We need a robot arm that stacks sacks on pallets, for feed mills, flour mills and cement packers who still do it by hand. It stands on the floor between a conveyor and several pallets, and those can be anywhere round it, so no dead sector. Sacks weigh up to 50 kg, are 400 to 450 mm wide and 100 to 180 mm thick, and must stay level on the way. The flange has to carry 140 kg including the hand. Some customers will fit their own hands, so use the ISO 9409-1 pattern on the 125 mm circle. Ours comes with a sack hand that doesn't drop the sack when air or power fails.

I want 2.4 m of reach from the turning axis, and 450 sacks an hour with a quarter turn between conveyor and pallet. Sack centres on the pallet lie 1.3 to 2.1 m out. Stacks start on a 144 mm pallet on the floor and go up to 2 m. The foot gets 1.2 m square of floor, and the whole thing must stay under 2.2 tonnes so a normal forklift can place it. Sites give us 200 V three-phase, 6.5 kW, and air at 5 bar. It's dusty, and it runs two shifts. If the control fails at full speed with a full load, the arm must stop itself without breaking a main part.

We'd build 300 a year. Build cost should stay under 40,000 euros without the control cabinet, which is a separate job. We have our own machining, grinding, sheet-metal, welding and paint shops. Regional suppliers do castings of all kinds, forgings, extrusions, mouldings, springs and gears, and we buy drives, bearings and pneumatics from catalogues.

**Design reasoning**

## What 140 kg at arm's length asks

450 sacks an hour is 8 s a cycle. Two quarter turns of 1.5 s leave 5 s to grip, lift and lay down. The payload's inertia about the waist is 140 × 2.73² = 1,040 kg m², and I estimate 860 more for the links. At 122°/s top speed, 95° in 1.5 s needs 2.95 rad/s², so 1,900 × 2.95 = 5.6 kN m. The other two loads are gravity at full reach and a runaway into the end stops.

## Keeping the drives off the arm

A gantry over the pallets would need posts far outside the 1.2 m foot. An ordinary jointed arm carries a motor and reducer at its elbow. For this load they weigh 32 + 64 kg.

The lower arm is 1,100 mm and the forearm 1,400 mm. With the lower arm at its lowest, 15° above level, I estimate 283 kg at the elbow including payload, which is 3.0 kN m, plus 0.8 kN m for the arm itself. That makes 3.8 kN m. An elbow drive adds 1.0 kN m and passes the 4.1 kN m that the shoulder drive gives continuously.

So both drives face each other in the turret's cheeks. The right one turns the lower arm. The left one turns a 430 mm crank, and a push rod parallel to the lower arm pulls the forearm's tail, also 430 mm long.

The price is a limited loop. The controller keeps crank and lower arm between 25° and 144°. At 25° the peak torque puts 10.4 / (0.43 × sin 25°) = 57 kN on the rod. A ball bearing at the forearm's tail would bear only about 34 kN at rest, and a jam could dent it. So a sealed spherical roller bearing of the same bore and outside sits there, rated about 90 kN. At 144° the arms are still bent by 42°, so reach is √(1100² + 1400² + 2 × 1100 × 1400 × cos 42°) + 330 + 60 = 2,726 mm.

## Level without a fifth motor

A powered wrist pitch would cost a servo axis and put its mass at the far end. Two thin rods and a triangular elbow plate hold the wrist level instead. The wrist's lever sits on a friction clamp that slips at 1,900 N m in a collision. With the forearm 15° up, that loads the front rod with 1,900 / (0.25 × sin 23°) = 19 kN. Its 30 × 5 tube buckles at 34 kN.

## One drive, three times

Waist, lower arm and crank each have the same 35 N m servo motor and the same size of cycloidal reducer, ratio 147.7. At 80 % efficiency that gives 4.1 kN m rated and 10.4 kN m peak; the reducer is rated 4.4 and peaks at 11.0. Buying 900 of one motor a year serves the cost aim. The wrist has a 400 W motor and a ratio of 81, for 82 N m rated.

A 100 mm steel slab of about 114 kg hangs on the crank, 0.51 m from the shoulder axis. It takes off up to 0.57 kN m when the forearm is 72° below level, but only 0.18 kN m when it is level.

## A waist with no dead sector

A crossed-roller turntable, 672 mm across, carries the turret. The waist reducer is a set without main bearings, because two sets of bearings on one axis would fight each other.

A fixed stop with a 100 mm crush pad on each side would block (45 + 200) / 420 rad, or 33°, before its own width. So the turret's dog pushes one honeycomb block along two rods towards a steel block at either end, which leaves the full turn. The loaded robot brings ½ × 1,900 × 2.13² = 4.3 kJ, absorbed in 62 mm at 70 kN. A limit switch trips before that. Polyurethane buffers back up the shoulder axes, and crush pads back up the loop limit.

The cables must follow that turn. A 19 mm trunk folded at the 73 mm radius available would bend at under four diameters. Its 7 mm cores, woven side by side into a band, bend at over ten. The band rolls between the base's wall and a drum. Along the arm, one 28 mm conduit is fixed in clips and saddles with free loops at the joints, so nothing slides.

## Iron, aluminium and plate

Base, turret, lower arm, crank and forearm are sand-cast ductile iron. They need hollow or pocketed sections, thick seats and many threads in one piece. Welded boxes would need more hours and stress relief, and 300 a year pays for patterns. This choice also serves the cost aim. Castings get draft and machining stock, and rubber plugs close the core's side holes in both arms.

The lower arm's root is 210 × 155 mm with 10 mm walls, at about 30 MPa under peak torque. The forearm tapers from 140 to 116 mm deep with 7 mm walls. Its weakest section, at the first core hole, sees about 110 MPa.

Push rod, elbow plate and wrist housing are cast in aluminium A356 to save moving mass. The rod's 64 × 46 mm shank carries 57 kN at about 24 MPa and buckles above 250 kN.

The pedestal is a plain box, so it is laser-cut plate, bent and welded. The arm's pins and shafts are turned 42CrMo4.

## A hand that holds without air

Two banks of eight 16 mm stainless tines swing under the sack, and a rubber-faced pad presses from above. Held by air alone, the forks would open when a hose fails. Each cylinder therefore pushes a toggle 4° past its dead centre, and the sack's weight only pushes it further against the cylinder's end.

With 75 kg at three g, a tine takes 138 N. At its 200 mm tip that is 69 MPa. Side guides slide in slots for widths of 350 to 500 mm. The pad's 125 mm stroke covers thicknesses of 75 to 200 mm.

## Building and servicing it

The pedestal is anchored first, then base, waist reducer, flange and turntable go on while their screws lie open. The turret comes down over them and is screwed down, partly through access holes. Lower arm and crank go between the cheeks, then the shoulder motors, push rod, counterweight, forearm, rear levelling rod, the bench-built wrist and the front levelling rod. The hand comes last. A gauge pin through each servo-driven joint sets its zero. The encoder battery has its own lid outside the base cover, so a change opens nothing live.

## Check against the brief

- **Payload, 140 kg:** gravity takes an estimated 3.8 of 4.1 kN m continuous, too close for a guess, so the parts have to be weighed and the sum redone. With acceleration at full reach I estimate 7.4 and 6.5 kN m on the two shoulder axes, above rated and below peak. Motor heating over two shifts is to be tested.
- **Sacks:** widths and thicknesses met. The hand is estimated at 65 kg, which leaves 75 kg against the 50 kg asked.
- **Reach, 2.4 m:** met, 2.73 m.
- **Stack:** met. At 2.1 m out the opening tines get down to about 40 mm above the floor. From 1.3 to 2.1 m out they rise past 2.3 m.
- **No dead sector:** met, 360°.
- **Level sack:** held by rods as long as the arms; the tilt from play and bending isn't shown yet and is to be tested.
- **450 an hour:** the quarter turns need 5.6 of the 10.4 kN m peak; the full cycle is to be tested.
- **Flange:** met, six M10 on 125 mm.
- **Foot:** the plate meets it, 1,000 mm square. The supply cables don't: they come down about 0.7 m behind the axis, outside the 1.2 m square, and need angled plugs that keep them inside.
- **Mass:** estimated at 1,650 to 1,850 kg, to be weighed.
- **Supply:** 200 V and 5 bar met; 6.5 kW isn't shown. The waist alone peaks at 5.6 × 2.13 / 0.8 = 15 kW, so the cabinet must buffer the peaks, and the mean has to be worked out and tested.
- **Sack held without air or power:** by the toggles, to be tested.
- **Runaway stop:** missed. Waist, lower arm and crank have stops, to be tested, but the push rod's share of a blow isn't known yet. A shoulder axis brings 1.4 kJ and a motor still driving adds 10.4 × 0.027 / 0.23 = 1.2 kJ, but a buffer takes 1.7 kJ. At a link pad, which takes 1.5 kJ, the motor adds 10.4 × 0.025 / 0.38 = 0.7 kJ. So these axes, and the angle between crank and lower arm, need limit switches like the waist's, not in the model yet. The honeycomb must be changed after each blow. The wrist's turn has no end stop, so a runaway there can tear the hand's lead. Before release it needs one that still lets it turn 220° either way, and a longer lead, coiled in a larger pan, to reach that stop. How the stop lets more than a full turn pass, how it cushions hand and sack, and where the larger pan finds room have to be worked out. The model has no wrist stop yet, and still the shorter lead and the smaller pan.
- **Dust:** the arm's bearings are sealed; the motors' dust rating, and for flour and feed the explosion rating of everything electric, must still be specified.
- **Two shifts:** the life of bearings, reducers and castings, with the notch at the forearm's core hole, has to be worked out.
- **Cost:** not costed; to be added up against 40,000 euros before release.

Three weak spots remain. A runaway's blow may overload the roller bearing at the forearm's tail. If all of it went into the push rod, the link's crush pad would send 60 × 0.38 / (0.43 × sin 24°) = 130 kN through it, and a shoulder buffer 140 × 0.23 / (0.43 × sin 25°) = 177 kN. The inertia of crank and motor keeps part of that off the rod. Before release the rest has to be worked out, and bearing, pin and eye made larger if it is more than they bear. The counterweight helps little when the forearm is level, where its load is greatest. And with a shoulder buffer fully pressed, the rear levelling rod's anchor pin clears the lower arm by only about 1 mm by estimate, and a sand casting can vary by more. So the arm needs a machined relief there, and I will measure the gap on the first build.

design.py (build123d, millimetres) builds the pieces and their assembly, and ends with product, the parts list, where each made piece names the folder of its shop programs. Its other words: bodies: what moves as one, the first standing still; joins: how the copies of a body hold; joints: a tree, each at 0 in the pose drawn; stops: copies that meet at the end of a range; loops: pins that close a linkage; couples: gears, screws, belts and cables; cables: drawn only; order: each copy with the way it comes from, and how far; show: about six seconds of the product at work; stands: false if it is held, hung or bolted down; mounted: what a wall, door or bench holds; yearly: how many are made in a year; spec: the ratings, loads, sizes and flows of such a product; drives: what moves each axis; tools: tool points with their payload. Part 1 of 6:

FILE: design.py
"""Four-axis palletizing robot with a parallelogram arm, on its pedestal, with a fork hand for sacks.

Links are drawn lying on their side: x along the link, z across the robot toward its right side.
"""

import math
from collections import namedtuple
from contextlib import contextmanager
from functools import cache

from build123d import *


def polar(radius, angle, centre=(0, 0)):
    return (centre[0] + radius * math.cos(math.radians(angle)), centre[1] + radius * math.sin(math.radians(angle)))


def bolt_circle(diameter, count, start=0, centre=(0, 0)):
    return [polar(diameter / 2, start + 360 * k / count, centre) for k in range(count)]


def corners(x, y, centre=(0, 0)):
    return [(centre[0] + i * x, centre[1] + j * y) for i, j in ((1, 1), (-1, 1), (-1, -1), (1, -1))]


# ---- Skeleton
PEDESTAL_H, BASE_H = 380, 345
SHOULDER = (330, 935)  # from the waist axis and the top of the turntable bearing
LOWER_ARM, FOREARM, CRANK = 1100, 1400, 430
TAIL_ANGLE = 186  # the tail droops a little from the forearm's line
WRIST_LEVER, LEVER_ANGLE = 250, 38
REAR_LEVER, FRONT_LEVER = polar(275, 156), polar(WRIST_LEVER, LEVER_ANGLE)  # the short sides of the two levelling loops
WRIST_AHEAD, WRIST_DROP = 60, 155  # wrist pivot to the output face of the wrist reducer
TAIL = polar(CRANK, TAIL_ANGLE)
ANCHOR = (SHOULDER[0] + REAR_LEVER[0], SHOULDER[1] + REAR_LEVER[1])

WAIST_POSE, ARM_POSE, FOREARM_POSE, HAND_POSE = -14, 61, -43, -138
WAIST_RANGE, ARM_RANGE, FOREARM_RANGE, HAND_RANGE = (-180, 180), (15, 130), (-100, 15), (-220, 220)
LOOP_RANGE = (25, 144)  # from the lower arm to the crank
OVERRUN = 1  # degrees from the end of a range to the buffer
ARM_ZERO, FOREARM_ZERO, HAND_ZERO = 90, -25, -180  # there, and with the waist at 0, a gauge pin passes through each joint
ZERO_PIN, WRIST_ZERO_PIN = 12, 6

# ---- Shop sizes
DRAFT, BOSS_DRAFT, STOCK, SPOT_FACE, PRINT = 1, 3, 4, 2, 40  # castings: draft, machining stock, length of a core print
LEAD_IN, DRILL_POINT, JIG_POINT, LONG_BORE = 0.8, 140, 118, 100  # a long bore is opened and chamfered from both ends
EDGE_BREAK = 0.4  # on cut edges that a hand meets, filed where no cutter reaches; it is left out of the solids
TORCH_CHAMFER = 2  # round both faces of a flame-cut slab
SLIP, PUSH, PRESS = 0.04, 0.01, 0.015  # clearance comes off the shaft; a journal is k6, or h6 where its rings are clamped; a seat is N7
Metric = namedtuple("Metric", "pitch clear head key")
METRIC = {3: Metric(0.5, 3.4, 5.5, 2.5), 4: Metric(0.7, 4.5, 7, 3), 5: Metric(0.8, 5.5, 8.5, 4), 6: Metric(1, 6.6, 10, 5),
          8: Metric(1.25, 9, 13, 6), 10: Metric(1.5, 11, 16, 8), 12: Metric(1.75, 13.5, 18, 10), 16: Metric(2, 17.5, 24, 14),
          18: Metric(2.5, 20, 27, 14), 20: Metric(2.5, 22, 30, 17)}  # ISO 4762 and ISO 273
CLINCH_STUD = (5, 40, 6.4, 0.6)  # pressed into sheet: thread, length, head, its height
CENTRE = [(0, 0)]

# ---- Cycloidal reducers, heights from the output face
Reducer = namedtuple("Reducer", "out pilot rim circle count screw nose flange end plate rear sink bearing pin_circle pin throw "
                                "cam journal eye module planet teeth bolt bolt_circle spread post cord motor dowel")
BIG = Reducer(out=286, pilot=328, rim=370, circle=345, count=24, screw=12, nose=12, flange=(52, 90), end=104, plate=40, rear=78,
              sink=88, bearing=(312, 16), pin_circle=300, pin=10, throw=2.5, cam=56, journal=40, eye=64, module=1.75, planet=66,
              teeth=(4, 18), bolt=18, bolt_circle=220, spread=10, post=32, cord=2.5, motor=140, dowel=polar(120, 202))
SMALL = Reducer(out=105, pilot=124, rim=145, circle=135, count=16, screw=6, nose=8, flange=(25, 45), end=57, plate=20, rear=42,
                sink=None, bearing=(117, 7), pin_circle=108, pin=4, throw=0.9, cam=20, journal=14, eye=22, module=1, planet=36,
                teeth=(2, 9), bolt=10, bolt_circle=82, spread=15, post=14, cord=1.5, motor=193, dowel=polar(26, 60))
RING_PINS, SUN_TEETH, BACKLASH = 40, 18, 0.12
HUB_RECESS, DRAIN_AT, DRAIN_BELOW, DRAIN_PLUG = 6, 115, 16, (10, 10)  # old grease leaves under a planet gear, at the far end from the nipple
DRIVE_PIN, WRIST_DRIVE_PIN, CRANK_DOWEL = (20, 45, 4, 3.2), (6, 20, 1.2, 1.3), (12, 24, 2.5, 2.2)  # ISO 8752: diameter, length, wall, taper
SEAL_WASHER, COPPER_RING = (10.7, 16, 1.5), (8.2, 12, 1)  # under the M10 and M8 heads that close a grease room

# ---- Servo motors, heights from the flange face
Motor = namedtuple("Motor", "square plate pilot spigot circle screw shaft reach key stack brake cap cap_d bore socket")
MAIN_MOTOR = Motor(square=180, plate=18, pilot=114.3, spigot=3, circle=200, screw=12, shaft=42, reach=80, key=(12, 8, 50),
                   stack=200, brake=245, cap=280, cap_d=104, bore=100, socket=(58, 22))
WRIST_MOTOR = Motor(square=80, plate=8, pilot=70, spigot=3, circle=90, screw=6, shaft=14, reach=30, key=(5, 5, 16),
                    stack=52, brake=70, cap=87, cap_d=58, bore=40, socket=(16, 12))
MOTOR_RECESS = 4

# ---- Bearings and seals: bore, outside, width
Taper = namedtuple("Taper", "bore outside width cone cup cone_r cup_r roller rollers angle lean")
ELBOW_BEARING, ELBOW_SEAL = Taper(80, 125, 29, 29, 22, 1.5, 1.5, 10.6, 26, 15.75, 14.3), (100, 125, 12)  # 32016
WRIST_BEARING, WRIST_SEAL = Taper(50, 90, 21.75, 20, 17, 1.5, 1.5, 9.4, 20, 15.996, 14.12), (65, 90, 10)  # 30210
CRANK_BEARING, CRANK_SEAL = Taper(90, 140, 32, 32, 24, 2, 1.5, 11.8, 26, 15.64, 14.198), (110, 140, 12)  # 32018
TAIL_BEARING, PLATE_BEARING, ROD_BEARING = (40, 80, 28), (60, 95, 18), (20, 42, 30)  # BS2-2208, 6012, SL04 5004, all sealed
ROD_RING_W, ROD_RING_GROOVES = 29, (24.7, 1.8)  # the rod bearing's outer ring: its width; the span over its two grooves, and their width
INPUT_SEAL, WRIST_INPUT_SEAL, JACKET, LIP_SQUEEZE = (60, 80, 8), (25, 40, 7), 0.5, 0.11
Circlip = namedtuple("Circlip", "groove back thick lug hole gap")  # DIN 472 and DIN 471
TAIL_CLIP, PIN_CLIP = Circlip(83.5, 7, 2.5, 8.5, 3, 10), Circlip(19, 2.6, 1.2, 4, 2, 3.6)
EYE_CLIP = Circlip(40.2, 3.25, 1.5, 0, 0, 4)  # snap ring WRE 42, without lugs
TOGGLE_CLIP = Circlip(23.9, 3, 1.2, 4.4, 2, 4)
ELBOW_NUT, WRIST_NUT = (60, 2, 80, 11), (50, 1.5, 70, 11)  # DIN 981 KM12 and KM10: thread, pitch, outside, width
TURNTABLE_BORE, TURNTABLE_RACE, TURNTABLE_D, TURNTABLE_H, TURNTABLE_STEP = 500, 580, 672, 65, 10
OUTER_CIRCLE = 636
INNER_BOLTS, OUTER_BOLTS = bolt_circle(536, 24), bolt_circle(OUTER_CIRCLE, 24, 7.5)
DOG_BOLTS, OPEN_BOLTS = OUTER_BOLTS[-2:] + OUTER_BOLTS[:2], OUTER_BOLTS[4:-4]  # the four threads under the cheeks stay empty

# ---- Pedestal
FLOOR_W, FLOOR_R, FLOOR_T, FLOOR_HOLE = 1000, 190, 20, 640
SKIRT_W, SKIRT_R, SKIRT_T = 860, 100, 8
TOP_W, TOP_R, TOP_T, TOP_HOLE, TOP_LAND = 890, 115, 24, 520, 600
SKIRT_H = PEDESTAL_H - FLOOR_T - TOP_T
ANCHOR_BOLTS = corners(468, 220) + corners(220, 468)

# ---- Base
FOOT_W, FOOT_CUT, FOOT_T = 830, 130, 28
FOOT_BOLTS, FOOT_DOWELS = corners(385, 275) + corners(275, 385), [(325, 325), (-325, -325)]
DRUM_D, DRUM_WALL, BASE_MOUTH = 720, 11, 484
BEARING_SEAT = BASE_H - TURNTABLE_H
BASE_TOP = BEARING_SEAT + 4
BASE_RELIEF, TROUGH_FLOOR, TROUGH_ROOF, POST_D, POST_SLAB = 8, 22, 250, 316, 50  # the cable loop lies in the trough
DRAINS, DRAIN_D = bolt_circle(420, 4, 45), 56
POST_TURN = 180  # the reducer stands with a planet gear over the grease drain, which faces the box
DRAIN_TUBE_D, DRAIN_FITTING, DRAIN_OUTLET_Z, DRAIN_WALL = 10, (17, 22, 8), 12, 24  # a tube leads that grease to a plug under the cover; flats, body, thread
DRAIN_GROOVE, DRAIN_POCKET = (16, 14), (40, 26, 110)  # in the sole: width, height, length
BASE_RIB, FOOT_EYES = (412, 60), corners(205, 385)  # the rib's reach and width
BOX_BACK, BOX_W, BOX_WINDOW, BOX_MIDDLE, BOX_DEPTH = -480, 480, (420, 200), 145, 225
COVER, COVER_T, GASKET_T, GASKET_SQUEEZE = (456, 240), 5, 2, 0.4
COVER_SCREWS = corners(219, 80) + corners(80, 111)
Inlet = namedtuple("Inlet", "at d pitch rating")  # a connector in the cover: its place, thread and screw pitch
INLETS = {"Waist": Inlet((160, -50), 58, 56, "M58, 4 + 4 pins, 630 V 150 A, key 1"), "Lower arm": Inlet((75, -50), 58, 56, "M58, 4 + 4 pins, 630 V 150 A, key 2"),
          "Forearm": Inlet((-10, -50), 58, 56, "M58, 4 + 4 pins, 630 V 150 A, key 3"), "Signal": Inlet((160, 35), 44, 44, "shell 32, 52 pins, 250 V 5 A"),
          "Wrist": Inlet((0, 35), 23, 28, "M23, 6 pins, 630 V 28 A")}
SOCKET_BACK, SOCKET_FLANGE, SOCKET_MOUTH = -18, 5, 35  # from the cover's inner face: a socket goes in from behind with its lead
AIR_INLET, EARTH_AT, EARTH_LUG = (85, 35), (-310, 215), (16, 2, 36, 8)  # the lug: palm, its thickness, length, barrel
BOARD, BOARD_T, BOARD_AT, STANDOFF_H = (100, 60), 1.6, (-128, 20), 12
BOARD_SCREWS, BOARD_PLUG, CELL_AT, CELL_PEGS = corners(45, 25), (0, -20), (0, 12), [(-23.2, 6), (23.2, -6)]
LID, LID_RIM, LID_SCREWS = (124, 36, 1.5), 160, bolt_circle(147, 4, 45)  # over the battery: bore, height, sheet
BOARD_LEAD, BOARD_LEAD_D = (0, -45), 14

# ---- Cable loop in the base: thin cores woven into a band, which stands on edge, springs against the wall and a drum, and rolls between them
TRUNKS = {"Waist": 5, "Lower arm": 5, "Forearm": 5, "Signal": 5, "Wrist": 1, "Air": 1}  # their cores, from the band's lower edge
CORE_D, HOSE_D, BUNDLE_D, BAND_PITCH, BAND_GRIP = 7, 8, 19, 7.5, 0.6  # off the band, a trunk's five cores are laced into a round bundle
BAND_SLOTS = [slot for name, cores in TRUNKS.items() for slot in [name] * cores + ["screw"] * (name in ("Waist", "Forearm"))]
BAND_W = BAND_PITCH * len(BAND_SLOTS)
BAND = {name: BAND_PITCH * (BAND_SLOTS.index(name) + cores / 2) - BAND_W / 2 for name, cores in TRUNKS.items()}  # from its middle
BAND_SCREWS = [(0, BAND_PITCH * (k + 0.5) - BAND_W / 2) for k, slot in enumerate(BAND_SLOTS) if slot == "screw"]
TRUNK_D = {name: BUNDLE_D for name in TRUNKS} | {"Wrist": CORE_D, "Air": HOSE_D}
LINERS, LINER, LINER_GAP, LINER_SCREW = 8, (173, 343, 5), 2, 181  # from and to its radius, and its thickness
LINER_TOP = TROUGH_FLOOR + LINER[2]
CABLE_DRUM, DRUM_SEAT, DRUM_SCREWS = (377, 290, 2), 20, (37.5, 127.5, 217.5, 307.5)  # bore, height, sheet
BAND_CLAMP, BAND_CLAMP_Z = (10, BAND_W + 8, 20), 125  # each half: thickness, height, width
WALL_CLAMP_AT, DRUM_CLAMP_AT, LOOP_FOLD = 134, 228, 60  # degrees round from the front, with the waist at 0

# ---- Waist stop: a dog on the turret pushes a crush block along two rods against a steel block, so that a full turn is left
SHOULDER_BOLT, STOP_BOLT_L, STOP_BOLT_FREE = (20, 16, 22, 30, 14), 80, 2  # ISO 7379: shoulder, thread, its length, head, its height; the gap under the shoulder
DOG_AT, DOG_T, DOG_PIN, DOG_RIM = (390, 0), 40, (60, 45, 110), 20  # the pin: across and along its path, and its length
DOG_DOWELS, DOG_REACH = [polar(OUTER_CIRCLE / 2, angle) for angle in (-15, 0, 15)], DOG_AT[0] + DOG_PIN[0] / 2
STOP_BUFFER, STOP_PLATE_T, STOP_AT = (90, 60, 100), 10, (-412, BASE_TOP + 33)  # width, height, length; its middle behind the axis and over the sole
STOP_HALF, STOP_OVERRUN = STOP_BUFFER[2] / 2 + STOP_PLATE_T, 4.5  # degrees from the end of the range to the blow
STOP_TRAVEL = STOP_HALF + round(DOG_PIN[1] / 2 + DOG_REACH * math.radians(STOP_OVERRUN))
STOP_FACE = STOP_TRAVEL + STOP_HALF
STOP_BLOCK, STOP_BLOCK_X, STOP_BLOCK_MITRE, STOP_BLOCK_BOLTS = (78, 55, 66), -431, 28, [(-21, 17), (25, 17)]  # the dog passes the mitred end
STOP_ROD_D, STOP_ROD_SEAT, STOP_RODS = 12, 20, [(STOP_BLOCK_X - STOP_AT[0], side * 13) for side in (1, -1)]
# A pin in the dog's nose tilts the switch's lever either way. It trips 1 degree past the range, 29 ms before the blow at full speed
SWITCH, SWITCH_Z, SWITCH_PIVOT, SWITCH_SCREWS = (40, 76, 16), 275, 56, [(-12.5, 0), (12.5, 0)]
SWITCH_LEVER, SWITCH_HUB, STRIKER, STRIKER_SEAT = (6, 150), (18, 12), (10, 70), 15  # diameters and lengths
SWITCH_LEAD_DIP, SWITCH_POCKET = 8, (-430, -395, 24, 276)  # the lead's hole dips into a pocket in the box's roof: from, to, width, top

# ---- Turret: x forward, y up
TURRET_HALF, CHEEK_IN, TURRET_WALL, CHEEK_R = 265, 150, 10, 205
TURRET_BACK, TURRET_FRONT, THROAT, CHIN, DECK, DECK_T = -155, 495, (140, 80), 375, 640, 16
FLANGE_D, FLANGE_T, FLANGE_LIP, FLANGE_LAND = 690, 27, 4, 600
COLUMN_D, COLUMN_H, TURRET_FLOOR, FLOOR_MOUTH = 510, 250, 30, 390
SCOOP = DECK + 4  # the left cheek's back
ROOT_WEB_R, ROOT_WEB_T = 60, 20  # the right cheek swings the arm: a web blends its root into the deck at the front wall and at the back
CABLE_NOTCH, TRUNK_ROW = (192, 230, 130), 210  # on the right: from and to its distance from the axis, and its width
TRUNK_X = dict(zip(TRUNKS, (48, 24, 0, -24, -42, -54)))  # where the trunks rise through it
TRUNK_GROMMET_T, GROMMET_SLIT, RUBBER_GRIP = 10, 0.5, 1.25  # rubber stands so far into a cast wall
WAIST_PILOT, WAIST_SPIGOT_H, WAIST_RECESS, WAIST_RIM, WAIST_LAND_D = 470, 8, 6, 26, 462
WAIST_FLANGE_D, WAIST_SPIGOT, WAIST_DOWEL = WAIST_PILOT + 2 * STOCK, WAIST_PILOT - SLIP / 2, 210  # the dowel stands on the left
WAIST_BOLTS = [polar(215, end + angle) for end in (0, 180) for angle in (-30, -10, 10, 30)]
ACCESS_D, DECK_EYE = 30, (-125, 60)  # a driver's way to the screws in and under the turret; with two of the block's threads the eye hangs it level
BACK_WINDOW, HATCH = (290, 530, 170), (-100, 150, 125)  # from, to, half width
BACK_COVER, BACK_SEAT, BACK_SLOT, BACK_SLOT_AT = (390, 270, 2), TURRET_BACK + 4, (220, 10), 50
BACK_COVER_SCREWS = [(x, y) for x in (-184, 184) for y in (-110, 0, 110)]
LEAD_HOLE, LEAD_HOLE_D = (290, 690), 54  # a motor lead's in-line socket passes it
MOTOR_LEADS = {"power": (7, 20), "encoder": (-13, 8)}  # their places in its grommet, and their diameters
COUPLER, COUPLER_NECK, COUPLER_Y = (40, 32, 48), (36, 30), 310  # each half of an in-line connector; the socket's neck; where the halves meet
COUPLER_X = {"Waist": 60, "Lower arm": 12, "Forearm": -36}  # on the right wall, behind the back cover
COMB, COMB_AT, COMB_SCREWS = (170, 40, 12), (COUPLER_X["Lower arm"], COUPLER_Y + COUPLER[2] / 2), [(-76, 0), (76, 0)]
OUTPUT_FACE = 140  # of each shoulder reducer, from the middle
NAMEPLATE, NAMEPLATE_AT = (130, 90, 1.5), (215, 280)
NAMEPLATE_SCREWS = corners(57, 37)
JUNCTION, JUNCTION_AT = (180, 120, 70), (-20, 340)
JUNCTION_SCREWS, GLAND_L = corners(75, 45), 16
TRUNK_PLUGS = {"Signal": 30, "Wrist": WRIST_MOTOR.socket[0]}  # under the junction box; they pass the cable notch
TURRET_CLIP_AT = (3, 818)
BLOCK, BLOCK_AT, BLOCK_SEAT = (70, 100, 250), (352, -24), DECK + 10
BLOCK_BOLTS = [(x, z) for x in (-18, 18) for z in (-104, -48, 19, 96)]
BUFFER_D, BUFFER_H, BUFFER_STUD, BUFFER_BELOW, EAR_W, EAR_T = 90, 60, (16, 25), 230, 76, 42
EAR_ROOTS, CRANK_EAR_ROOTS = (100, 100), (86, 100)  # front and rear; the folded forearm passes the crank's front ear
ZERO_HOLE = (238, -153)  # in cheeks and rear ears: its distance and direction from the shoulder

# ---- Lower arm
ARM_SIDES, ARM_WALL, ARM_EDGE = (-55, 100), 10, 18
ARM_HUB_R, ARM_ROOT_R, ARM_HEAD_R, ARM_BLEND, ARM_BLEND_AT = 160, 105, 90, 250, 210
HUB_BOSS_D, HUB_PLATE, HUB_CAP = 302, 48, (72, 9)
ARM_MIDDLE, ELBOW_FACES, ELBOW_SEAT, ELBOW_BOSS_D = sum(ARM_SIDES) / 2, (-58, 103), 44, 150
PLUG_D, ARM_PLUGS = 50, (420, 820)  # the core's holes
ROD_RELIEF = (127, 102, 134)  # a groove in the hub for the levelling rod: its floor and its sides

# ---- Link stop: two lugs on the lower arm carry crush pads; the crank meets one under the loop's range, the forearm's tail the other over it
LINK_PAD, LINK_PAD_Z, LINK_PAD_SCREWS = (80, 40, 42), -83, [(-25, 0), (25, 0)]  # it takes a loaded axis's 1.4 kJ in 23 mm at 60 kN
CRANK_STRIKE, TAIL_STRIKE = 405, -265  # where each link meets its pad
STOP_LUG, STOP_LUG_TOP, STOP_LUG_WEB = (92, 55), -105, 20  # width and depth; the web ties the arm's two sides under it
ANVIL, ANVIL_PROUD = (92, 50), 4  # on the tail's lower flank

# ---- Crank, counterweight and push rod
CRANK_SIDES, CRANK_END_R, CRANK_SPIGOT, CRANK_PIN_SEAT = (-105, -62), 85, 88, 8
CRANK_MIDDLE, CRANK_EARS = -95, -100  # the parting, and the middle of the ears
CRANK_WINDOW, CRANK_WINDOW_D, CRANK_POCKET_D = (225, 45), 60, 268
DRAIN_RECESS = (14, 32)  # through the root of the rear ear to the drain plug: diameter and depth
PIN_BOLTS = [polar(31, angle) for angle in (0, 45, 135, 180, 225, 315)]
PIN_DOWELS = bolt_circle(62, 2, 90)
CARRIER_FACE, CARRIER_T, WEIGHT_T = -272, 25, 100
WEIGHT_BOLTS = [(385, 345), (355, 425), (300, 290), (255, 400)]
WEIGHT_EYE = (440, 365)
ROD_MIDDLE, ROD_SHANK, ROD_BOSS_R, ROD_EYE_R = -135, (64, 46), 85, 55
ROD_TOOLING_HOLES = [(160, 0), (1000, 0)]
ROD_BOSS_FACES, ROD_EYE_W, ROD_STEP, CRANK_SEAT = (-267, -110), 48, 330, 47
ROD_FOOT_Z = ROD_BOSS_FACES[0] + 14
ROD_FOOT_END, ROD_POCKET_END = (ROD_STEP, 14, 18), (280, 8, 10)  # they lean away from the turret
ROD_SCALLOP, ROD_SCALLOP_Z = (*polar(CRANK, -29), CHEEK_R + 4), 5 - CHEEK_IN  # it clears the left cheek while the link stop's pad crushes
CRANK_JOURNAL, CRANK_CUP_PRESS = CRANK_BEARING.bore - PUSH, 0.09  # the cups need a tight seat in aluminium
CRANK_SHIM = (90, 110, 1)  # DIN 988; the outer one is picked so that the weight arm clamps the cones on their spacer

# ---- Forearm
BEAM_W, BEAM_ROOT_R, BEAM_END_R, BEAM_WALL, BEAM_EDGE = 100, 70, 58, 7, 12
ROOT_W, ROOT_R, ROOT_END, TAIL_R, TAIL_GAP = 122, 92, 200, 62, 60
ROOT_FACES, WRIST_FACES, WRIST_SEAT, WRIST_BOSS_D = (-199, -71), (-190, -80), 35, 126
BEAM_PLUGS = (330, 750, 1170)
TOOLING_HOLES = [(-250, 0), (-130, 0)]
ELBOW_SHANK, ELBOW_FILLETS, WRIST_SHANK = 90, (4, 2), 54  # the fillets lie at the roots of the two journals
ELBOW_FLANGE, ELBOW_BOLTS, WRIST_CAP_SCREWS = (144, 14), bolt_circle(120, 6, 30), bolt_circle(106, 4, 45)

# ---- Levelling links
LEVER_SIDES, LEVER_TIP_R, PLATE_HUB_D, PLATE_FACES, PLATE_SEAT = (140, 165), 30, 126, (114, 166), 20
LEVER_T, PLATE_MIDDLE = LEVER_SIDES[1] - LEVER_SIDES[0], sum(LEVER_SIDES) / 2
PLATE_WEB, PLATE_CLIP_AT, PLATE_SPARE_AT, ELBOW_CAP_SCREWS = 18, (-75, 105), (80, 115), bolt_circle(110, 4, 45)
LINK_MIDDLE, REAR_TUBE_D, FRONT_TUBE_D, TUBE_WALL, EYE_R, EYE_W, EYE_NECK = 119, 25, 30, 5, 29, 30, 50
EYE_LAND, EYE_RECESS_D, EYE_ROUGH_D = 21.5, 50, 36  # the land lies between the bearing's snap rings
LINK_PIN_D, PIN_HEAD, PIN_SCREWS = 26, (52, 6), bolt_circle(39, 3, 90)
PIN_END = 1.5  # beyond the circlip's groove; the lower arm passes it while its buffer gives
TAIL_PIN_D, TAIL_SPIGOT, TAIL_HEAD, TAIL_SCREWS = 50, 36, (84, 8), bolt_circle(68, 3, 90)
CONDUIT_D, HAND_LEAD_D = 28, 14

# ---- Wrist: x forward, y up, from the pivot
HOUSING_X, HOUSING_Y, HOUSING_HALF, HOUSING_FACES = (-56, 128), (-75, 55), 66, (-68, 110)
HOUSING_DRUM_D, MOTOR_WELL_D = 166, 114
WRIST_ZERO_AT, ZERO_RIB_D, ZERO_COLLAR = 80, 18, (174, 17)  # the gauge pin drops through a rib on the housing into the output plate's collar
WRIST_FLANGE, WRIST_CIRCLE, WRIST_NECK_D = (98, 12), 77, 58
WRIST_BOLTS = bolt_circle(WRIST_CIRCLE, 6, 30)
WRIST_DOWEL, WRIST_DOWELS = (10, 28, 2, 2), bolt_circle(WRIST_CIRCLE, 6)  # ISO 8752; they bear four times the torque at which the clamp slips
CLAMP, CLAMP_SCREWS, LEVER_HUB_R, LEVER_LIP = (50, 80, 24), bolt_circle(65, 11), 58, 4
CLAMP_COVER_H, CLAMP_COVER_SCREWS = 16, bolt_circle(100, 3, 90)
HOOD_X, HOOD_Z, HOOD_H, HOOD_T, HOOD_FOOT = (-8, 118), (-56, 52), 78, 1.5, 22
HOOD_SCREWS = [(HOOD_X[0] - 13, z) for z in (-35, 35)]
WRIST_BOX, WRIST_BOX_AT, WRIST_BOX_SCREWS = (80, 100, 56), (98, -5), [(-30, -29), (-30, 29)]
TOOL_D, TOOL_BORE, TOOL_CIRCLE = 160, 80, 125  # ISO 9409-1-125-6-M10: 160 h8, 80 H7, dowel hole 10 H7
TOOL_BOLTS, TOOL_DOWEL = bolt_circle(TOOL_CIRCLE, 6, 30), [polar(TOOL_CIRCLE / 2, 0)]
TOOL_T, TOOL_RECESS, OUTPUT_PLATE_D, OUTPUT_PLATE_T = 18, 4, 150, 20
TOOL_SCREWS, TOOL_PIN = [polar(TOOL_CIRCLE / 2, angle) for angle in (60, 120, 240, 300)], [polar(TOOL_CIRCLE / 2, 180)]

# ---- Hand: x the way the forks open, z up from the tool flange
HAND_PLATE, HAND_PILOT = (180, 280, 25), 5
RAIL, RAIL_Y, RAIL_GROOVE = (800, 40, 70), 120, (10, 16)
RAIL_TOP = HAND_PILOT - HAND_PLATE[2]
RAIL_BOLTS = (-60, 0, 60)
BEARER, BEARER_X, BEARER_BOLTS = (70, 520, 20), 123, (-22, 22)
BEARER_TOP = RAIL_TOP - RAIL[2]
BEARER_UNDER = BEARER_TOP - BEARER[2]
HANGER_Y, HANGER_T, FORK_AXIS, FORK_SHAFT = 210, 20, (215, -140), (30, 500)
BUSH, FORK_BUSH, BUSH_PRESS = (25, 32, 20, 39, 3.5), (30, 38, 20, 46, 4), 0.05  # bore, outside, length, flange, its thickness
ARM_PIN, LEVER_PIN = (8, 50, 1.5, 1.8), (6, 40, 1.2, 1.3)  # ISO 8752: diameter, length, wall, taper
E_CLIP, WASHER = (9, 18.5, 1.1), (8.4, 16, 1.6)  # DIN 6799 and ISO 7089: inside, outside, thickness
SWING_T, SWING_HUB_R = 20, 25
SWING_Y = HANGER_Y + HANGER_T / 2 + FORK_BUSH[4] + 0.2 + SWING_T / 2
TINE_BAR, TINE_BAR_AT = (40, 600, 20), (65, -150)  # the middle of its top, from the fork's axis
TINE_BAR_BOLTS = (-10, 10)
TINES, TINE_PITCH, TINE_D, TINE_DROP, TINE_REACH, TINE_BEND, TINE_TIP = 8, 80, 16, 145, 200, 32, 2
TINE_Y = [TINE_PITCH * (k - (TINES - 1) / 2) for k in range(TINES)]
GUIDE, GUIDE_R, GUIDE_FOOT, GUIDE_SCREWS = (560, 120, 3), 10, (420, 120), (-160, 0, 160)
SACK_WIDTHS, SACK_W = (350, 500), 450  # what the guides' slots allow, and their setting
CYLINDER_Y, CYLINDER_OUT, STROKE, CLEVIS_PIN = 52, 408, 100, 12  # ISO 15552, 40 x 100 with clevis and fork: pin to pin, rod out
# Each cylinder pushes the knee of a toggle past its dead centre, where the sack only pulls the piston against its end cap
TOGGLE, TOGGLE_LEAN, PAST_CENTRE = 100, 60, 4
KNEE = polar(TOGGLE, TOGGLE_LEAN, FORK_AXIS)
TOGGLE_AXIS, LINK_END = polar(TOGGLE, 180 - TOGGLE_LEAN, KNEE), polar(TOGGLE, -TOGGLE_LEAN - PAST_CENTRE, KNEE)
CYLINDER_PIVOT = (KNEE[0] - CYLINDER_OUT, KNEE[1])
TOGGLE_T, FORK_LEVER_T, LINK_T, LINK_BUSH = 12, 25, 8, (12, 14, 12)
POST_T, POST_R, POST_BOLTS = 20, 24, (-15, 15)
LUG_W, LUG_BOLTS, CLEVIS_W, ROD_FORK_W = 28, (-7.5, 7.5), 52, 24
LINKS_W = FORK_LEVER_T + 2 * LINK_T + 0.4
BRIDGE, BRIDGE_ARCH, BRIDGE_BOLTS = (316, 44, 5), (65, -35), corners(BEARER_X, 12)  # the arch: its half span and its underside
PRESS_BODY, PRESS_PLATE, PRESS_STROKE, PRESS_BOLTS, PAD, FACING_T = (93, 42, 163), (6, 10), 125, corners(39, 13), (240, 400, 5), 8
TRAY_W, TRAY_Y, TRAY_H, TRAY_T = 316, (155, 310), 70, 3
TRAY_BOLTS = [(side * BEARER_X, y) for side in (1, -1) for y in (170, 245)]
VALVES, VALVES_AT, VALVE_SOCKET = (130, 100, 85), (0, 240), 25  # the socket's height on the end face
VALVE_BOLTS = corners(73, 30)
PAN, PAN_HOLE, PAN_STUDS = (364, 42, 1.5), 166, corners(72, 90)  # the hand's lead lies coiled in it: bore, height, sheet
PAN_CLIP_AT, PAN_CLIP_Z, HAND_PLUG_D = -35, 33, 23


# ======== Features that the pieces share

UP = (Align.CENTER, Align.CENTER, Align.MIN)
DOWN = (Align.CENTER, Align.CENTER, Align.MAX)
WAYS = {"+X": (1, 0, 0), "-X": (-1, 0, 0), "+Y": (0, 1, 0), "-Y": (0, -1, 0), "+Z": (0, 0, 1), "-Z": (0, 0, -1)}


def rounded(*points):
    """The corner circles of a polygon of (x, y, radius), anticlockwise; a hollow corner's radius comes out negative."""
    circles = []
    for before, (x, y, radius), after in zip(points[-1:] + points[:-1], points, points[1:] + points[:1]):
        back, on = (Vector(p[0] - x, p[1] - y).normalized() for p in (before, after))
        centre = Vector(x, y) + (back + on) * (radius / abs(on.cross(back).Z))
        circles.append((centre.X, centre.Y, math.copysign(radius, on.cross(back).Z)))
    return circles


def oblong(x0, x1, y0, y1, radius):
    return rounded((x0, y0, radius), (x1, y0, radius), (x1, y1, radius), (x0, y1, radius))


def outline(circles, inset=0):
    """The sketch that a belt encloses when it runs anticlockwise round circles (x, y, radius)."""
    circles = [(Vector(x, y), radius - inset) for x, y, radius in circles]
    with BuildSketch() as sketch:
        if len(circles) == 1:
            with Locations(circles[0][0]):
                Circle(circles[0][1])
        else:
            runs = []
            for (a, ra), (b, rb) in zip(circles, circles[1:] + circles[:1]):
                out = (b - a).normalized().rotate(Axis.Z, -math.degrees(math.acos((ra - rb) / (b - a).length)))
                runs.append((a + out * ra, b + out * rb))
            with BuildLine():
                for (start, end), (onward, _) in zip(runs, runs[1:] + runs[:1]):
                    Line(start, end)
                    TangentArc(end, onward, tangent=end - start)
            make_face()
    return sketch.sketch


def plate(circles, z0, z1, mode=Mode.ADD):
    """A straight extrusion of an outline."""
    extrude(Pos(0, 0, z0) * outline(circles), z1 - z0, dir=(0, 0, 1), mode=mode)


def slab(circles, parting, faces, edge=0, inset=0):
    """A cast body: an outline drawn with draft from the parting to each of its faces, whose edges are rounded.

    The fillets that a pattern maker lays where two bodies meet are left out."""
    with BuildPart() as body:
        for z in faces:
            with BuildSketch(Plane.XY.offset(parting)) as section:
                add(outline(circles, inset))
            face = section.sketch.face()
            extrude(face if z > parting else -face, abs(z - parting), taper=DRAFT)
        if edge:
            fillet([e for z in faces for e in body.edges().filter_by_position(Axis.Z, z - 0.01, z + 0.01)], edge)
    return body.part


def spun(*points):
    """A solid of revolution about z through points (radius, z)."""
    with BuildPart() as body:
        with BuildSketch(Plane.XZ):
            with BuildLine():
                Polyline(*points, close=True)
            make_face()
        revolve(axis=Axis.Z)
    return body.part


def boss(spot, d, root, face, stock=STOCK, mode=Mode.ADD):
    """A round cast boss or pocket of diameter d at its face, with draft and machining stock."""
    tip = face + math.copysign(stock, face - root)
    with Locations(spot):
        add(spun((0, root), (d / 2 + abs(tip - root) * math.tan(math.radians(BOSS_DRAFT)), root), (d / 2, tip), (0, tip)), mode=mode)


def drum(d, y0, y1, x=0):
    """A cast drum that stands upright in the parting plane; its ends have draft."""
    with BuildPart() as body:
        add(slab(oblong(x - d, x + d, y0, y1, 10), 0, (-d / 2 - 1, d / 2 + 1)))
        with Locations((x, (y0 + y1) / 2)):
            Cylinder(d / 2, y1 - y0 + 2, rotation=(90, 0, 0), mode=Mode.INTERSECT)
    return body.part


def cored(spot, start, *steps):
    """A core through a casting along z, in steps (diameter, up to z), with a tapered print at each end."""
    points, z = [(0, start - PRINT), (steps[0][0] / 2 - 3, start - PRINT)], start
    for d, end in steps:
        points += [(d / 2, z), (d / 2, end)]
        z = end
    with Locations(spot):
        add(spun(*points, (steps[-1][0] / 2 - 3, z + PRINT), (0, z + PRINT)))


def side_print(place):
    """The round print that carries a core through a link's narrow wall."""
    with Locations(place):
        add(spun((0, -25), (PLUG_D / 2, -25), (PLUG_D / 2, PRINT), (0, PRINT + 15)))


Cut = namedtuple("Cut", "kind name side points d depth rough through head point reach", defaults=(0, False, None, DRILL_POINT, 0))


def cut(kind, name, side, level, spots, d, depth, **more):
    """A machined feature on the face that looks toward side at that level; spots are given on the other two axes.

    face: takes depth off above the level.   seat: a bore that fits, with its lead-in.   bore: one that only clears.
    groove: for a circlip.   drill, tap, ream: holes; head is the diameter and depth of a screw's counterbore.
    rough is the hole that is there before; reach is how far a tapped hole runs on as a passage."""
    k = "XYZ".index(side[1])
    return Cut(kind, name, side, [(*spot[:k], level, *spot[k:]) for spot in spots], d, depth, **more)


def face(name, side, level, spots, d, rough=0, depth=STOCK):
    return cut("face", name, side, level, spots, d, depth, rough=rough)


def seat(name, side, level, spots, d, depth, rough=0, through=False):
    return cut("seat", name, side, level, spots, d, depth, rough=rough, through=through)


def bore(name, side, level, spots, d, depth, rough=0, through=False):
    return cut("bore", name, side, level, spots, d, depth, rough=rough, through=through)


def clear(name, side, level, spots, size, depth, head=None):
    return cut("drill", name, side, level, spots, METRIC[size].clear, depth, through=True, head=head and (METRIC[size].head + 2, head))


def tapped(name, side, level, spots, size, depth, **more):
    return cut("tap", name, side, level, spots, size, depth, **more)


def pin_holes(name, side, level, spots, pin, **more):
    """Drilled holes for one half of a spring pin."""
    return cut("drill", name, side, level, spots, pin[0], pin[1] / 2 + 0.5, **more)


def reamed(name, side, level, spots, d, depth, **more):
    return cut("ream", name, side, level, spots, d, depth, **more)


def pilot_hole(hole):
    """Diameter and full depth of the drill that goes before a tap or reamer."""
    if hole.kind == "tap":
        return hole.d - METRIC[hole.d].pitch, max(hole.depth + 2 * METRIC[hole.d].pitch, hole.reach)
    return (hole.d - 0.2, hole.depth + (0 if hole.point == JIG_POINT else 0.6)) if hole.kind == "ream" else (hole.d, hole.depth)


def machine(cuts):
    """Takes faces, seats and holes out of the part that is being built."""
    for c in cuts:
        r, floor = c.d / 2, -c.depth - c.through
        if c.kind == "face":
            section = [(0, c.depth + 1), (r, c.depth + 1), (r, 0), (0, 0)]
        elif c.kind == "seat":
            far_end = [(r, LEAD_IN - c.depth), (r + LEAD_IN, -c.depth), (r + LEAD_IN, floor)] if c.depth > LONG_BORE else [(r, floor)]
            section = [(0, 0), (r + LEAD_IN, 0), (r, -LEAD_IN), *far_end, (0, floor)]
        elif c.head:
            section = [(0, 0), (c.head[0] / 2, 0), (c.head[0] / 2, -c.head[1]), (r, -c.head[1]), (r, floor), (0, floor)]
        elif c.through or c.kind in ("bore", "groove"):
            section = [(0, 0), (r, 0), (r, floor), (0, floor)]
        else:
            d, depth = pilot_hole(c)
            point = d / 2 / math.tan(math.radians(c.point / 2))
            section = dict.fromkeys([(0, 0), (r, 0), (r, floor), (d / 2, floor), (d / 2, -depth), (0, -depth - point)])
        with Locations(*[Plane(p, z_dir=WAYS[c.side]) for p in c.points]):
            add(spun(*section), mode=Mode.SUBTRACT)


def around(spots, *centres):
    return [(cx + x, cy + y) for cx, cy in centres for x, y in spots]


Turned = namedtuple("Turned", "outside inside fillets", defaults=((), ()))  # steps (diameter, length) from z = 0; fillets (diameter, radius)


def contour(steps, inside=False):
    """Points (radius, z) along turned steps, with a chamfer on each edge that stands out and each mouth."""
    out, points, z = -1 if inside else 1, [], 0
    for k, (d, length) in enumerate(steps):
        for at, along, other in ((z, 1, k - 1), (z + length, -1, k + 1)):
            rise = out * (d - steps[other][0]) / 2 if 0 <= other < len(steps) else math.inf
            if d and rise >= (math.inf if inside else 1):
                points += [(d / 2 - out * 0.5, at), (d / 2, at + along * 0.5)][::along]
            else:
                points.append((d / 2, at))
        z += length
    return points


def roots(shape):
    """Radius, z and fillet of each rounded corner in which a step leaves the thicker one before it."""
    diameters = [d for d, _ in shape.outside]
    return [(d / 2, sum(length for _, length in shape.outside[:diameters.index(d)]), radius) for d, radius in shape.fillets]


def turn(shape):
    """Revolves a turned piece."""
    outside = contour(shape.outside)
    inside = contour(shape.inside, True) or [(0, 0), (0, outside[-1][1])]
    add(spun(*outside, *inside[::-1]))
    for _, z, radius in roots(shape):
        fillet(edges().filter_by(GeomType.CIRCLE).filter_by_position(Axis.Z, z - 0.01, z + 0.01).sort_by(SortBy.RADIUS)[0], radius)


def gear(module, count):
    """The sketch of a spur gear of 20 degrees, with a tooth on +x."""
    pitch = module * count / 2
    base, root, tip = pitch * math.cos(math.radians(20)), pitch - 1.25 * module, pitch + module

    def half(radius):
        lean = math.acos(min(base / radius, 1))
        return math.degrees((math.pi * module / 2 - BACKLASH) / (2 * pitch) + math.tan(math.radians(20)) - math.radians(20) - math.tan(lean) + lean)

    with BuildLine() as tooth:
        for side in (-1, 1):
            ThreePointArc(*[polar(r, side * half(r)) for r in (max(base, root), pitch, tip)])
            if base > root:
                Line(polar(root, side * half(root)), polar(base, side * half(base)))
        Line(polar(tip, -half(tip)), polar(tip, half(tip)))
        Line(polar(root, half(root)), polar(root, 360 / count - half(root)))
    return repeated(tooth, count)


def repeated(line, count):
    """The sketch that a line encloses when it is repeated round the origin."""
    with BuildSketch() as sketch:
        make_face([edge.rotate(Axis.Z, 360 * k / count) for k in range(count) for edge in line.edges()])
    return sketch.sketch


def folded(points, thickness, radius):
    """The section of a bent sheet whose middle runs through the points."""
    with BuildSketch() as sketch:
        with BuildLine():
            FilletPolyline(*points, radius=radius + thickness / 2)
        trace(line_width=thickness)
    return sketch.sketch


def spun_sheet(points, thickness):
    """A piece spun from sheet about z; the sheet's middle runs through points (radius, z)."""
    revolve(Plane.XZ * folded(points, thickness, 2 * thickness), axis=Axis.Z)


def radial(angle, radius, z):
    """A place on a wall round z: its own z points outward, and its y up."""
    return Plane((*polar(radius, angle), z), x_dir=polar(1, angle + 90), z_dir=polar(1, angle)).location


def sag(width, radius):
    """How far a flat piece of that width stands off a hollow wall."""
    return radius - math.sqrt(radius ** 2 - width ** 2 / 4)


def turned_by(angle, spots):
    return [tuple(Vector(spot).rotate(Axis.Z, angle))[:2] for spot in spots]


# ======== Pedestal and base

def make_floor_plate():
    with BuildPart() as floor:
        with BuildSketch():
            RectangleRounded(FLOOR_W, FLOOR_W, FLOOR_R)
            Circle(FLOOR_HOLE / 2, mode=Mode.SUBTRACT)
            with Locations(*ANCHOR_BOLTS):
                Circle(METRIC[20].clear / 2, mode=Mode.SUBTRACT)
        extrude(amount=FLOOR_T)
    return floor.part


def make_pedestal_wall():
    middle = (SKIRT_W - SKIRT_T) / 2
    with BuildPart() as wall:
        section = folded([(middle, 0), (middle, middle), (-middle, middle), (-middle, 0)], SKIRT_T, SKIRT_R - SKIRT_T)
        extrude(section, SKIRT_H, dir=(0, 0, 1))
    return wall.part


TOP_PLATE_CUTS = [face("land", "+Z", TOP_T, CENTRE, 1180, rough=TOP_LAND, depth=1),
                  tapped("foot screws", "+Z", TOP_T, FOOT_BOLTS, 20, TOP_T, through=True),
                  reamed("dowels", "+Z", TOP_T, FOOT_DOWELS, 16, 16, point=JIG_POINT)]


def make_top_plate():
    with BuildPart() as top:
        with BuildSketch():
            RectangleRounded(TOP_W, TOP_W, TOP_R)
            Circle(TOP_HOLE / 2, mode=Mode.SUBTRACT)
        extrude(amount=TOP_T)
        machine(TOP_PLATE_CUTS)
        with BuildSketch():  # the middle keeps the plate's thickness
            Circle(TOP_LAND / 2)
            Circle(TOP_HOLE / 2, mode=Mode.SUBTRACT)
        extrude(amount=TOP_T + 1)
    return top.part


WAIST_OUTPUT = BASE_H + WAIST_RECESS - BIG.motor
POST_TOP = WAIST_OUTPUT + BIG.nose - 1  # the reducer's case rests on it until it is screwed up to the turret
BOX_FACE = Pos(BOX_BACK, 0, -STOCK) * Rot(0, DRAFT, 0) * Plane((0, 0, BOX_MIDDLE + STOCK), x_dir=(0, -1, 0), z_dir=(-1, 0, 0)).location


def output_bolts(reducer):
    """Two bolts in each of the carrier's three posts."""
    return [polar(reducer.bolt_circle / 2, post + side * reducer.spread) for post in (60, 180, 300) for side in (-1, 1)]


BASE_CUTS = [face("sole", "-Z", 0, CENTRE, FOOT_W + 250, rough=DRUM_D - 80),
             clear("foot screws", "-Z", 0, FOOT_BOLTS, 20, FOOT_T),
             reamed("dowels", "-Z", 0, FOOT_DOWELS, 16, FOOT_T, through=True),
             face("top", "+Z", BASE_TOP, CENTRE, 1080, rough=BASE_MOUTH),
             face("post", "+Z", POST_TOP, CENTRE, POST_D + 10),
             bore("spot faces", "+Z", FOOT_T, FOOT_BOLTS, 36, SPOT_FACE),
             seat("turntable seat", "+Z", BASE_TOP, CENTRE, TURNTABLE_RACE, BASE_TOP - BEARING_SEAT, rough=BASE_MOUTH),
             seat("reducer seat", "+Z", POST_TOP, CENTRE, BIG.out, POST_TOP - WAIST_OUTPUT),
             tapped("turntable screws", "+Z", BEARING_SEAT, INNER_BOLTS, 12, BEARING_SEAT - TROUGH_ROOF, through=True),
             tapped("reducer bolts", "+Z", WAIST_OUTPUT, turned_by(POST_TURN, output_bolts(BIG)), BIG.bolt, 37),
             pin_holes("drive pin", "+Z", WAIST_OUTPUT, turned_by(POST_TURN, [BIG.dowel]), DRIVE_PIN, point=JIG_POINT),
             tapped("grease way", "-Z", WAIST_OUTPUT - POST_SLAB, [(-DRAIN_AT, 0)], DRAIN_PLUG[0], 14, reach=POST_SLAB + 1, point=JIG_POINT),
             tapped("liner screws", "+Z", TROUGH_FLOOR, bolt_circle(2 * LINER_SCREW, LINERS, 180 / LINERS), 5, TROUGH_FLOOR - BASE_RELIEF, through=True),
             tapped("lifting eyes", "+Z", FOOT_T, FOOT_EYES, 20, FOOT_T, through=True),
             reamed("zero pin", "+Z", BASE_TOP, [DOG_AT], ZERO_PIN, 16, point=JIG_POINT),
             tapped("earth screw", "+Z", BASE_TOP, [EARTH_AT], 8, 17)]
BOX_HOLES = tapped("cover screws", "+Z", 0, COVER_SCREWS, 6, 14)
DRAIN_OUTLET = tapped("drain port", "+Z", 0, [(0, DRAIN_OUTLET_Z - BOX_MIDDLE)], DRAIN_PLUG[0], DRAIN_WALL, through=True)
SWITCH_FACE, SWITCH_THREADS = BOX_FACE * Pos(0, SWITCH_Z - BOX_MIDDLE), tapped("switch screws", "+Z", 0, SWITCH_SCREWS, 5, 12)
SWITCH_LEAD_PLACE, SWITCH_LEAD_HOLE = SWITCH_FACE * Rot(-SWITCH_LEAD_DIP, 0, 0), cut("drill", "switch lead", "+Z", 1, CENTRE, 8, 48, through=True)
WALL_CLAMP_FACE = radial(WALL_CLAMP_AT, DRUM_D / 2, -STOCK) * Rot(-DRAFT, 0, 0) * Pos(0, BAND_CLAMP_Z + STOCK)
WALL_CLAMP_HOLES = clear("clamp screws", "+Z", 0, BAND_SCREWS, 5, DRUM_WALL)
BASE_WALL_HOLES = [(BOX_FACE, [BOX_HOLES, DRAIN_OUTLET]), (SWITCH_FACE, [SWITCH_THREADS]), (SWITCH_LEAD_PLACE, [SWITCH_LEAD_HOLE]), (WALL_CLAMP_FACE, [WALL_CLAMP_HOLES])]


@cache
def base_skin():
    edge, short = FOOT_W / 2, FOOT_W / 2 - FOOT_CUT
    foot = [(edge, -short), (edge, short), (short, edge), (-short, edge), (-edge, short), (-edge, -short), (-short, -edge), (short, -edge)]
    with BuildPart() as skin:
        add(slab(rounded(*[(*p, 25) for p in foot]), -STOCK, [FOOT_T], edge=4))
        add(slab([(0, 0, DRUM_D / 2)], -STOCK, [BASE_TOP + STOCK], edge=12))
        add(slab(oblong(BOX_BACK, -200, -BOX_W / 2, BOX_W / 2, 10), -STOCK, [BASE_TOP + STOCK]))
        add(slab(oblong(BASE_MOUTH / 2, BASE_RIB[0], -BASE_RIB[1] / 2, BASE_RIB[1] / 2, 15), -STOCK, [BASE_TOP + STOCK]))
    return skin.part


@cache
def base_core():
    """The trough for the cable loop, the hollow under the post, the drains that join them, and the grease tube's groove."""
    wall, post, mouth = DRUM_D / 2 - DRUM_WALL, POST_D / 2, BASE_MOUTH / 2
    top, slab_under, slope = BASE_TOP + STOCK, WAIST_OUTPUT - POST_SLAB, math.tan(math.radians(DRAFT))
    with BuildPart() as core:
        with BuildSketch(Plane.XZ) as section:
            Polygon((0, POST_TOP + STOCK), (post, POST_TOP + STOCK), (post + 4, TROUGH_FLOOR), *[(wall - (z + STOCK) * slope, z) for z in (TROUGH_FLOOR, TROUGH_ROOF)],
                    (mouth, TROUGH_ROOF), (mouth, top), (mouth - 3, top + PRINT), (0, top + PRINT), align=None)
            Polygon((0, -STOCK - PRINT), (wall - 23, -STOCK - PRINT), (wall - 20, -STOCK), (wall - 32, BASE_RELIEF), (post - 10, BASE_RELIEF),
                    (post - 14, slab_under), (0, slab_under), align=None)
            for levels, radius in (((TROUGH_ROOF, BASE_RELIEF, slab_under), 10), ([TROUGH_FLOOR], LINER[2])):
                fillet([v for v in section.vertices() if v.X > 0 and round(v.Y) in levels], radius)
        revolve(axis=Axis.Z)
        with Locations(*DRAINS):
            Cylinder(DRAIN_D / 2, 2 * TROUGH_FLOOR, align=UP)
        outlet = BOX_BACK + DRAIN_WALL
        for start, end, (width, height) in ((outlet, outlet + DRAIN_POCKET[2], DRAIN_POCKET[:2]), (outlet + 10, -DRAIN_AT, DRAIN_GROOVE)):
            add(slab(oblong(start, end, -width / 2, width / 2, 5), -STOCK, (-STOCK - PRINT, height), edge=3))
    return core.part


@cache
def box_core():
    with BuildPart() as core:
        with BuildSketch(Plane(BOX_FACE).offset(1)):
            RectangleRounded(*BOX_WINDOW, 20)
        extrude(amount=-BOX_DEPTH)
        start, end, width, top = SWITCH_POCKET
        add(slab(oblong(start, end, -width / 2, width / 2, 5), BOX_ROOF - 5, [top], edge=3))
        add(base_core(), mode=Mode.SUBTRACT)
    return core.part


def make_base():
    with BuildPart() as base:
        add(base_skin())
        add(base_core(), mode=Mode.SUBTRACT)
        add(box_core(), mode=Mode.SUBTRACT)
        machine(BASE_CUTS)
        for place, holes in BASE_WALL_HOLES:
            with Locations(place):
                machine(holes)
    return base.part


SOCKET_SCREWS = [spot for inlet in INLETS.values() for spot in corners(inlet.pitch / 2, inlet.pitch / 2, inlet.at)]

BASE_COVER_CUTS = [tapped("lid screws", "+Z", COVER_T, around(LID_SCREWS, BOARD_AT), 4, COVER_T, through=True),
                   clear("socket screws", "+Z", COVER_T, SOCKET_SCREWS, 4, COVER_T),
                   cut("drill", "standoffs", "+Z", COVER_T, around(BOARD_SCREWS, BOARD_AT), 4.2, COVER_T, through=True)]


def make_base_cover():
    with BuildPart() as cover:
        with BuildSketch():
            RectangleRounded(*COVER, 12)
            with Locations(*COVER_SCREWS):
                Circle(METRIC[6].clear / 2, mode=Mode.SUBTRACT)
            for inlet in INLETS.values():
                with Locations(inlet.at):
                    Circle(inlet.d / 2 + 0.25, mode=Mode.SUBTRACT)
            with Locations(AIR_INLET):
                Circle(10.25, mode=Mode.SUBTRACT)
            with Locations(*around([BOARD_LEAD], BOARD_AT)):
                Circle(BOARD_LEAD_D / 2, mode=Mode.SUBTRACT)
        extrude(amount=COVER_T)
        machine(BASE_COVER_CUTS)
    return cover.part


def make_cover_gasket():
    with BuildPart() as gasket:
        with BuildSketch():
            RectangleRounded(*COVER, 12)
            RectangleRounded(*BOX_WINDOW, 20, mode=Mode.SUBTRACT)
            with Locations(*COVER_SCREWS):
                Circle(METRIC[6].clear / 2, mode=Mode.SUBTRACT)
        extrude(amount=GASKET_T)
    return gasket.part


def make_battery_board():
    with BuildPart() as board:
        with BuildSketch():
            Rectangle(*BOARD)
            with Locations(*BOARD_SCREWS):
                Circle(1.6, mode=Mode.SUBTRACT)
            with Locations(*around(CELL_PEGS, CELL_AT)):
                Circle(1.3, mode=Mode.SUBTRACT)
        extrude(amount=BOARD_T)
    return board.part


LID_LINE = [(0, -LID[2] / 2), ((LID[0] + LID[2]) / 2, -LID[2] / 2), ((LID[0] + LID[2]) / 2, LID[1] - LID[2] / 2), (LID_RIM / 2, LID[1] - LID[2] / 2)]
BATTERY_LID_CUTS = [clear("screws", "+Z", LID[1], LID_SCREWS, 4, LID[2])]


def make_battery_lid():
    """It covers the cell on the outside of the base cover, so that a change opens nothing live."""
    with BuildPart() as lid:
        spun_sheet(LID_LINE, LID[2])
        machine(BATTERY_LID_CUTS)
    return lid.part


def make_lid_gasket():
    with BuildPart() as gasket:
        with BuildSketch():
            Circle(LID_RIM / 2)
            Circle(LID[0] / 2 + 3 * LID[2], mode=Mode.SUBTRACT)
            with Locations(*LID_SCREWS):
                Circle(METRIC[4].clear / 2, mode=Mode.SUBTRACT)
        extrude(amount=GASKET_T)
    return gasket.part


# ======== Guides of the cable loop

def make_trough_liner():
    """A slippery floor for the band; water runs off through the joints."""
    inner, outer, thick = LINER
    with BuildPart() as liner:
        with BuildSketch():
            Circle(outer)
            Circle(inner, mode=Mode.SUBTRACT)
            with Locations((LINER_GAP, 0)):
                Polygon((0, 0), polar(2 * outer, -180 / LINERS), polar(2 * outer, 180 / LINERS), align=None, mode=Mode.INTERSECT)
            with Locations((LINER_SCREW, 0)):
                Circle(METRIC[5].clear / 2, mode=Mode.SUBTRACT)
        extrude(amount=thick)
    return liner.part


DRUM_TOP, DRUM_R = WAIST_OUTPUT + BIG.flange[1] + DRUM_SEAT, CABLE_DRUM[0] / 2 + CABLE_DRUM[2]
DRUM_HOLES = [*[(angle, DRUM_TOP - DRUM_SEAT / 2, METRIC[6].clear) for angle in DRUM_SCREWS],
              *[(DRUM_CLAMP_AT, BAND_CLAMP_Z + z, CLINCH_STUD[0]) for _, z in BAND_SCREWS]]  # angle, height, diameter


def make_cable_drum():
    """It hangs on the waist flange, with its seam in front."""
    with BuildPart() as shell:
        tube(2 * DRUM_R, CABLE_DRUM[0], DRUM_TOP - CABLE_DRUM[1], DRUM_TOP)
        for angle, z, d in DRUM_HOLES:
            with Locations(radial(angle, DRUM_R, z)):
                Cylinder(d / 2, 5 * CABLE_DRUM[2], mode=Mode.SUBTRACT)
    return shell.part


BAND_CLAMP_CUTS = [clear("screws", "+X", BAND_CLAMP[0], [(y, 0) for _, y in BAND_SCREWS], 5, BAND_CLAMP[0])]


def make_band_clamp():
    """One half of a clamp whose notches are a little shallower than the band."""
    thick, height, width = BAND_CLAMP
    with BuildPart() as half:
        with BuildSketch():
            add(outline(oblong(0, thick, -height / 2, height / 2, 2)))
            for name, cores in TRUNKS.items():
                with Locations((0, BAND[name])):
                    Rectangle((HOSE_D if name == "Air" else CORE_D) - BAND_GRIP, cores * BAND_PITCH + 0.5, mode=Mode.SUBTRACT)
        extrude(amount=width / 2, both=True)
        machine(BAND_CLAMP_CUTS)
    return half.part


# ======== Waist stop: the loaded robot at full reach and speed brings 4.3 kJ, which the crush block takes in 62 mm at 70 kN, or 29 kN m

STOP_BLOCK_PLACES = [Pos(STOP_BLOCK_X, side * STOP_FACE, STOP_AT[1]) * Rot(90 - 90 * side, 0, 0) for side in (1, -1)]
STOP_BOLTS = [tuple((at * Pos(*spot)).position)[:2] for at in STOP_BLOCK_PLACES for spot in STOP_BLOCK_BOLTS]
STOP_BOLT_SEAT, BOX_ROOF = BASE_TOP + STOP_BLOCK[2] - STOP_BOLT_L - STOP_BOLT_FREE, BOX_MIDDLE + BOX_WINDOW[1] / 2
BASE_CUTS += [seat("stop bolt seats", "+Z", BASE_TOP, STOP_BOLTS, SHOULDER_BOLT[0], BASE_TOP - STOP_BOLT_SEAT),
              tapped("stop bolts", "+Z", STOP_BOLT_SEAT, STOP_BOLTS, SHOULDER_BOLT[1], STOP_BOLT_SEAT - BOX_ROOF + 2, through=True)]
STOP_BLOCK_CUTS = [reamed("stop bolts", "+Z", STOP_BLOCK[2] / 2, STOP_BLOCK_BOLTS, SHOULDER_BOLT[0], STOP_BLOCK[2], through=True),
                   cut("drill", "rods", "-Y", 0, [(0, z) for _, z in STOP_RODS], STOP_ROD_D + 0.2, STOP_ROD_SEAT, point=JIG_POINT)]


def make_stop_block():
    """The blow passes between its two fitted bolts, whose heads clamp it. The second block lies upside down."""
    width, thick, height = STOP_BLOCK
    with BuildPart() as block:
        with BuildSketch():
            Polygon((-width / 2, 0), (width / 2, 0), (width / 2 + thick * math.tan(math.radians(STOP_BLOCK_MITRE)), thick), (-width / 2, thick), align=None)
        extrude(amount=height / 2, both=True)
        machine(STOP_BLOCK_CUTS)
    return block.part


def make_stop_rod():
    with BuildPart() as rod:
        Cylinder(STOP_ROD_D / 2, 2 * (STOP_FACE + STOP_ROD_SEAT) - 1)
    return rod.part


def stop_section(hole):
    with BuildSketch() as section:
        RectangleRounded(*STOP_BUFFER[:2], 6)
        with Locations(*STOP_RODS):
            Circle(hole / 2, mode=Mode.SUBTRACT)
    return section.sketch


def make_stop_plate():
    """It is bonded to the crush block, spreads the blow over it and slides on the rods."""
    with BuildPart() as striker:
        extrude(stop_section(STOP_ROD_D + 0.5), STOP_PLATE_T)
    return striker.part


STOP_DOG_CUTS = [clear("turntable screws", "+Z", DOG_T, DOG_BOLTS, 12, DOG_T),
                 cut("drill", "spring pins", "+Z", DOG_T, DOG_DOWELS, DRIVE_PIN[0], DOG_T, through=True),
                 reamed("striker", "+X", DOG_REACH + DOG_RIM, [(0, DOG_T / 2)], STRIKER[0], STRIKER_SEAT, point=JIG_POINT)]
DOG_PIN_CUTS = [reamed("zero pin", "+Z", 0, CENTRE, ZERO_PIN, DOG_PIN[2], through=True)]


def make_stop_dog():
    """Four screws of the turntable hold it down, and three spring pins take the blow."""
    (x, _), (across, along, _) = DOG_AT, DOG_PIN
    with BuildPart() as dog:
        plate([(DOG_REACH, -along / 2 - 8, DOG_RIM), (DOG_REACH, along / 2 + 8, DOG_RIM), (*DOG_BOLTS[-1], 16), (0, 0, -FLANGE_LAND / 2 - 1.5), (*DOG_BOLTS[0], 16)], 0, DOG_T)
        plate(oblong(x - across / 2 - 0.5, x + across / 2 + 0.5, -along / 2 - 1.6, along / 2 + 1.6, 3.2), 0, DOG_T, Mode.SUBTRACT)  # its corners centre the pin
        machine(STOP_DOG_CUTS)
    return dog.part


def make_dog_pin():
    with BuildPart() as pin:
        Box(*DOG_PIN, align=DOWN)
        machine(DOG_PIN_CUTS)
    return pin.part


# ======== Turret

CASE_SEAT = OUTPUT_FACE + BIG.flange[0]
CASE_BOLTS = bolt_circle(BIG.circle, BIG.count)
ANCHOR_FACE, ANCHOR_CORE_D = TURRET_HALF - 40, 20
BACK_MIDDLE, FLOOR_LAND = sum(BACK_WINDOW[:2]) / 2, TURRET_FLOOR - SPOT_FACE
COLUMN_HOLES = [(x, z) for x, z in WAIST_BOLTS if x < 0]
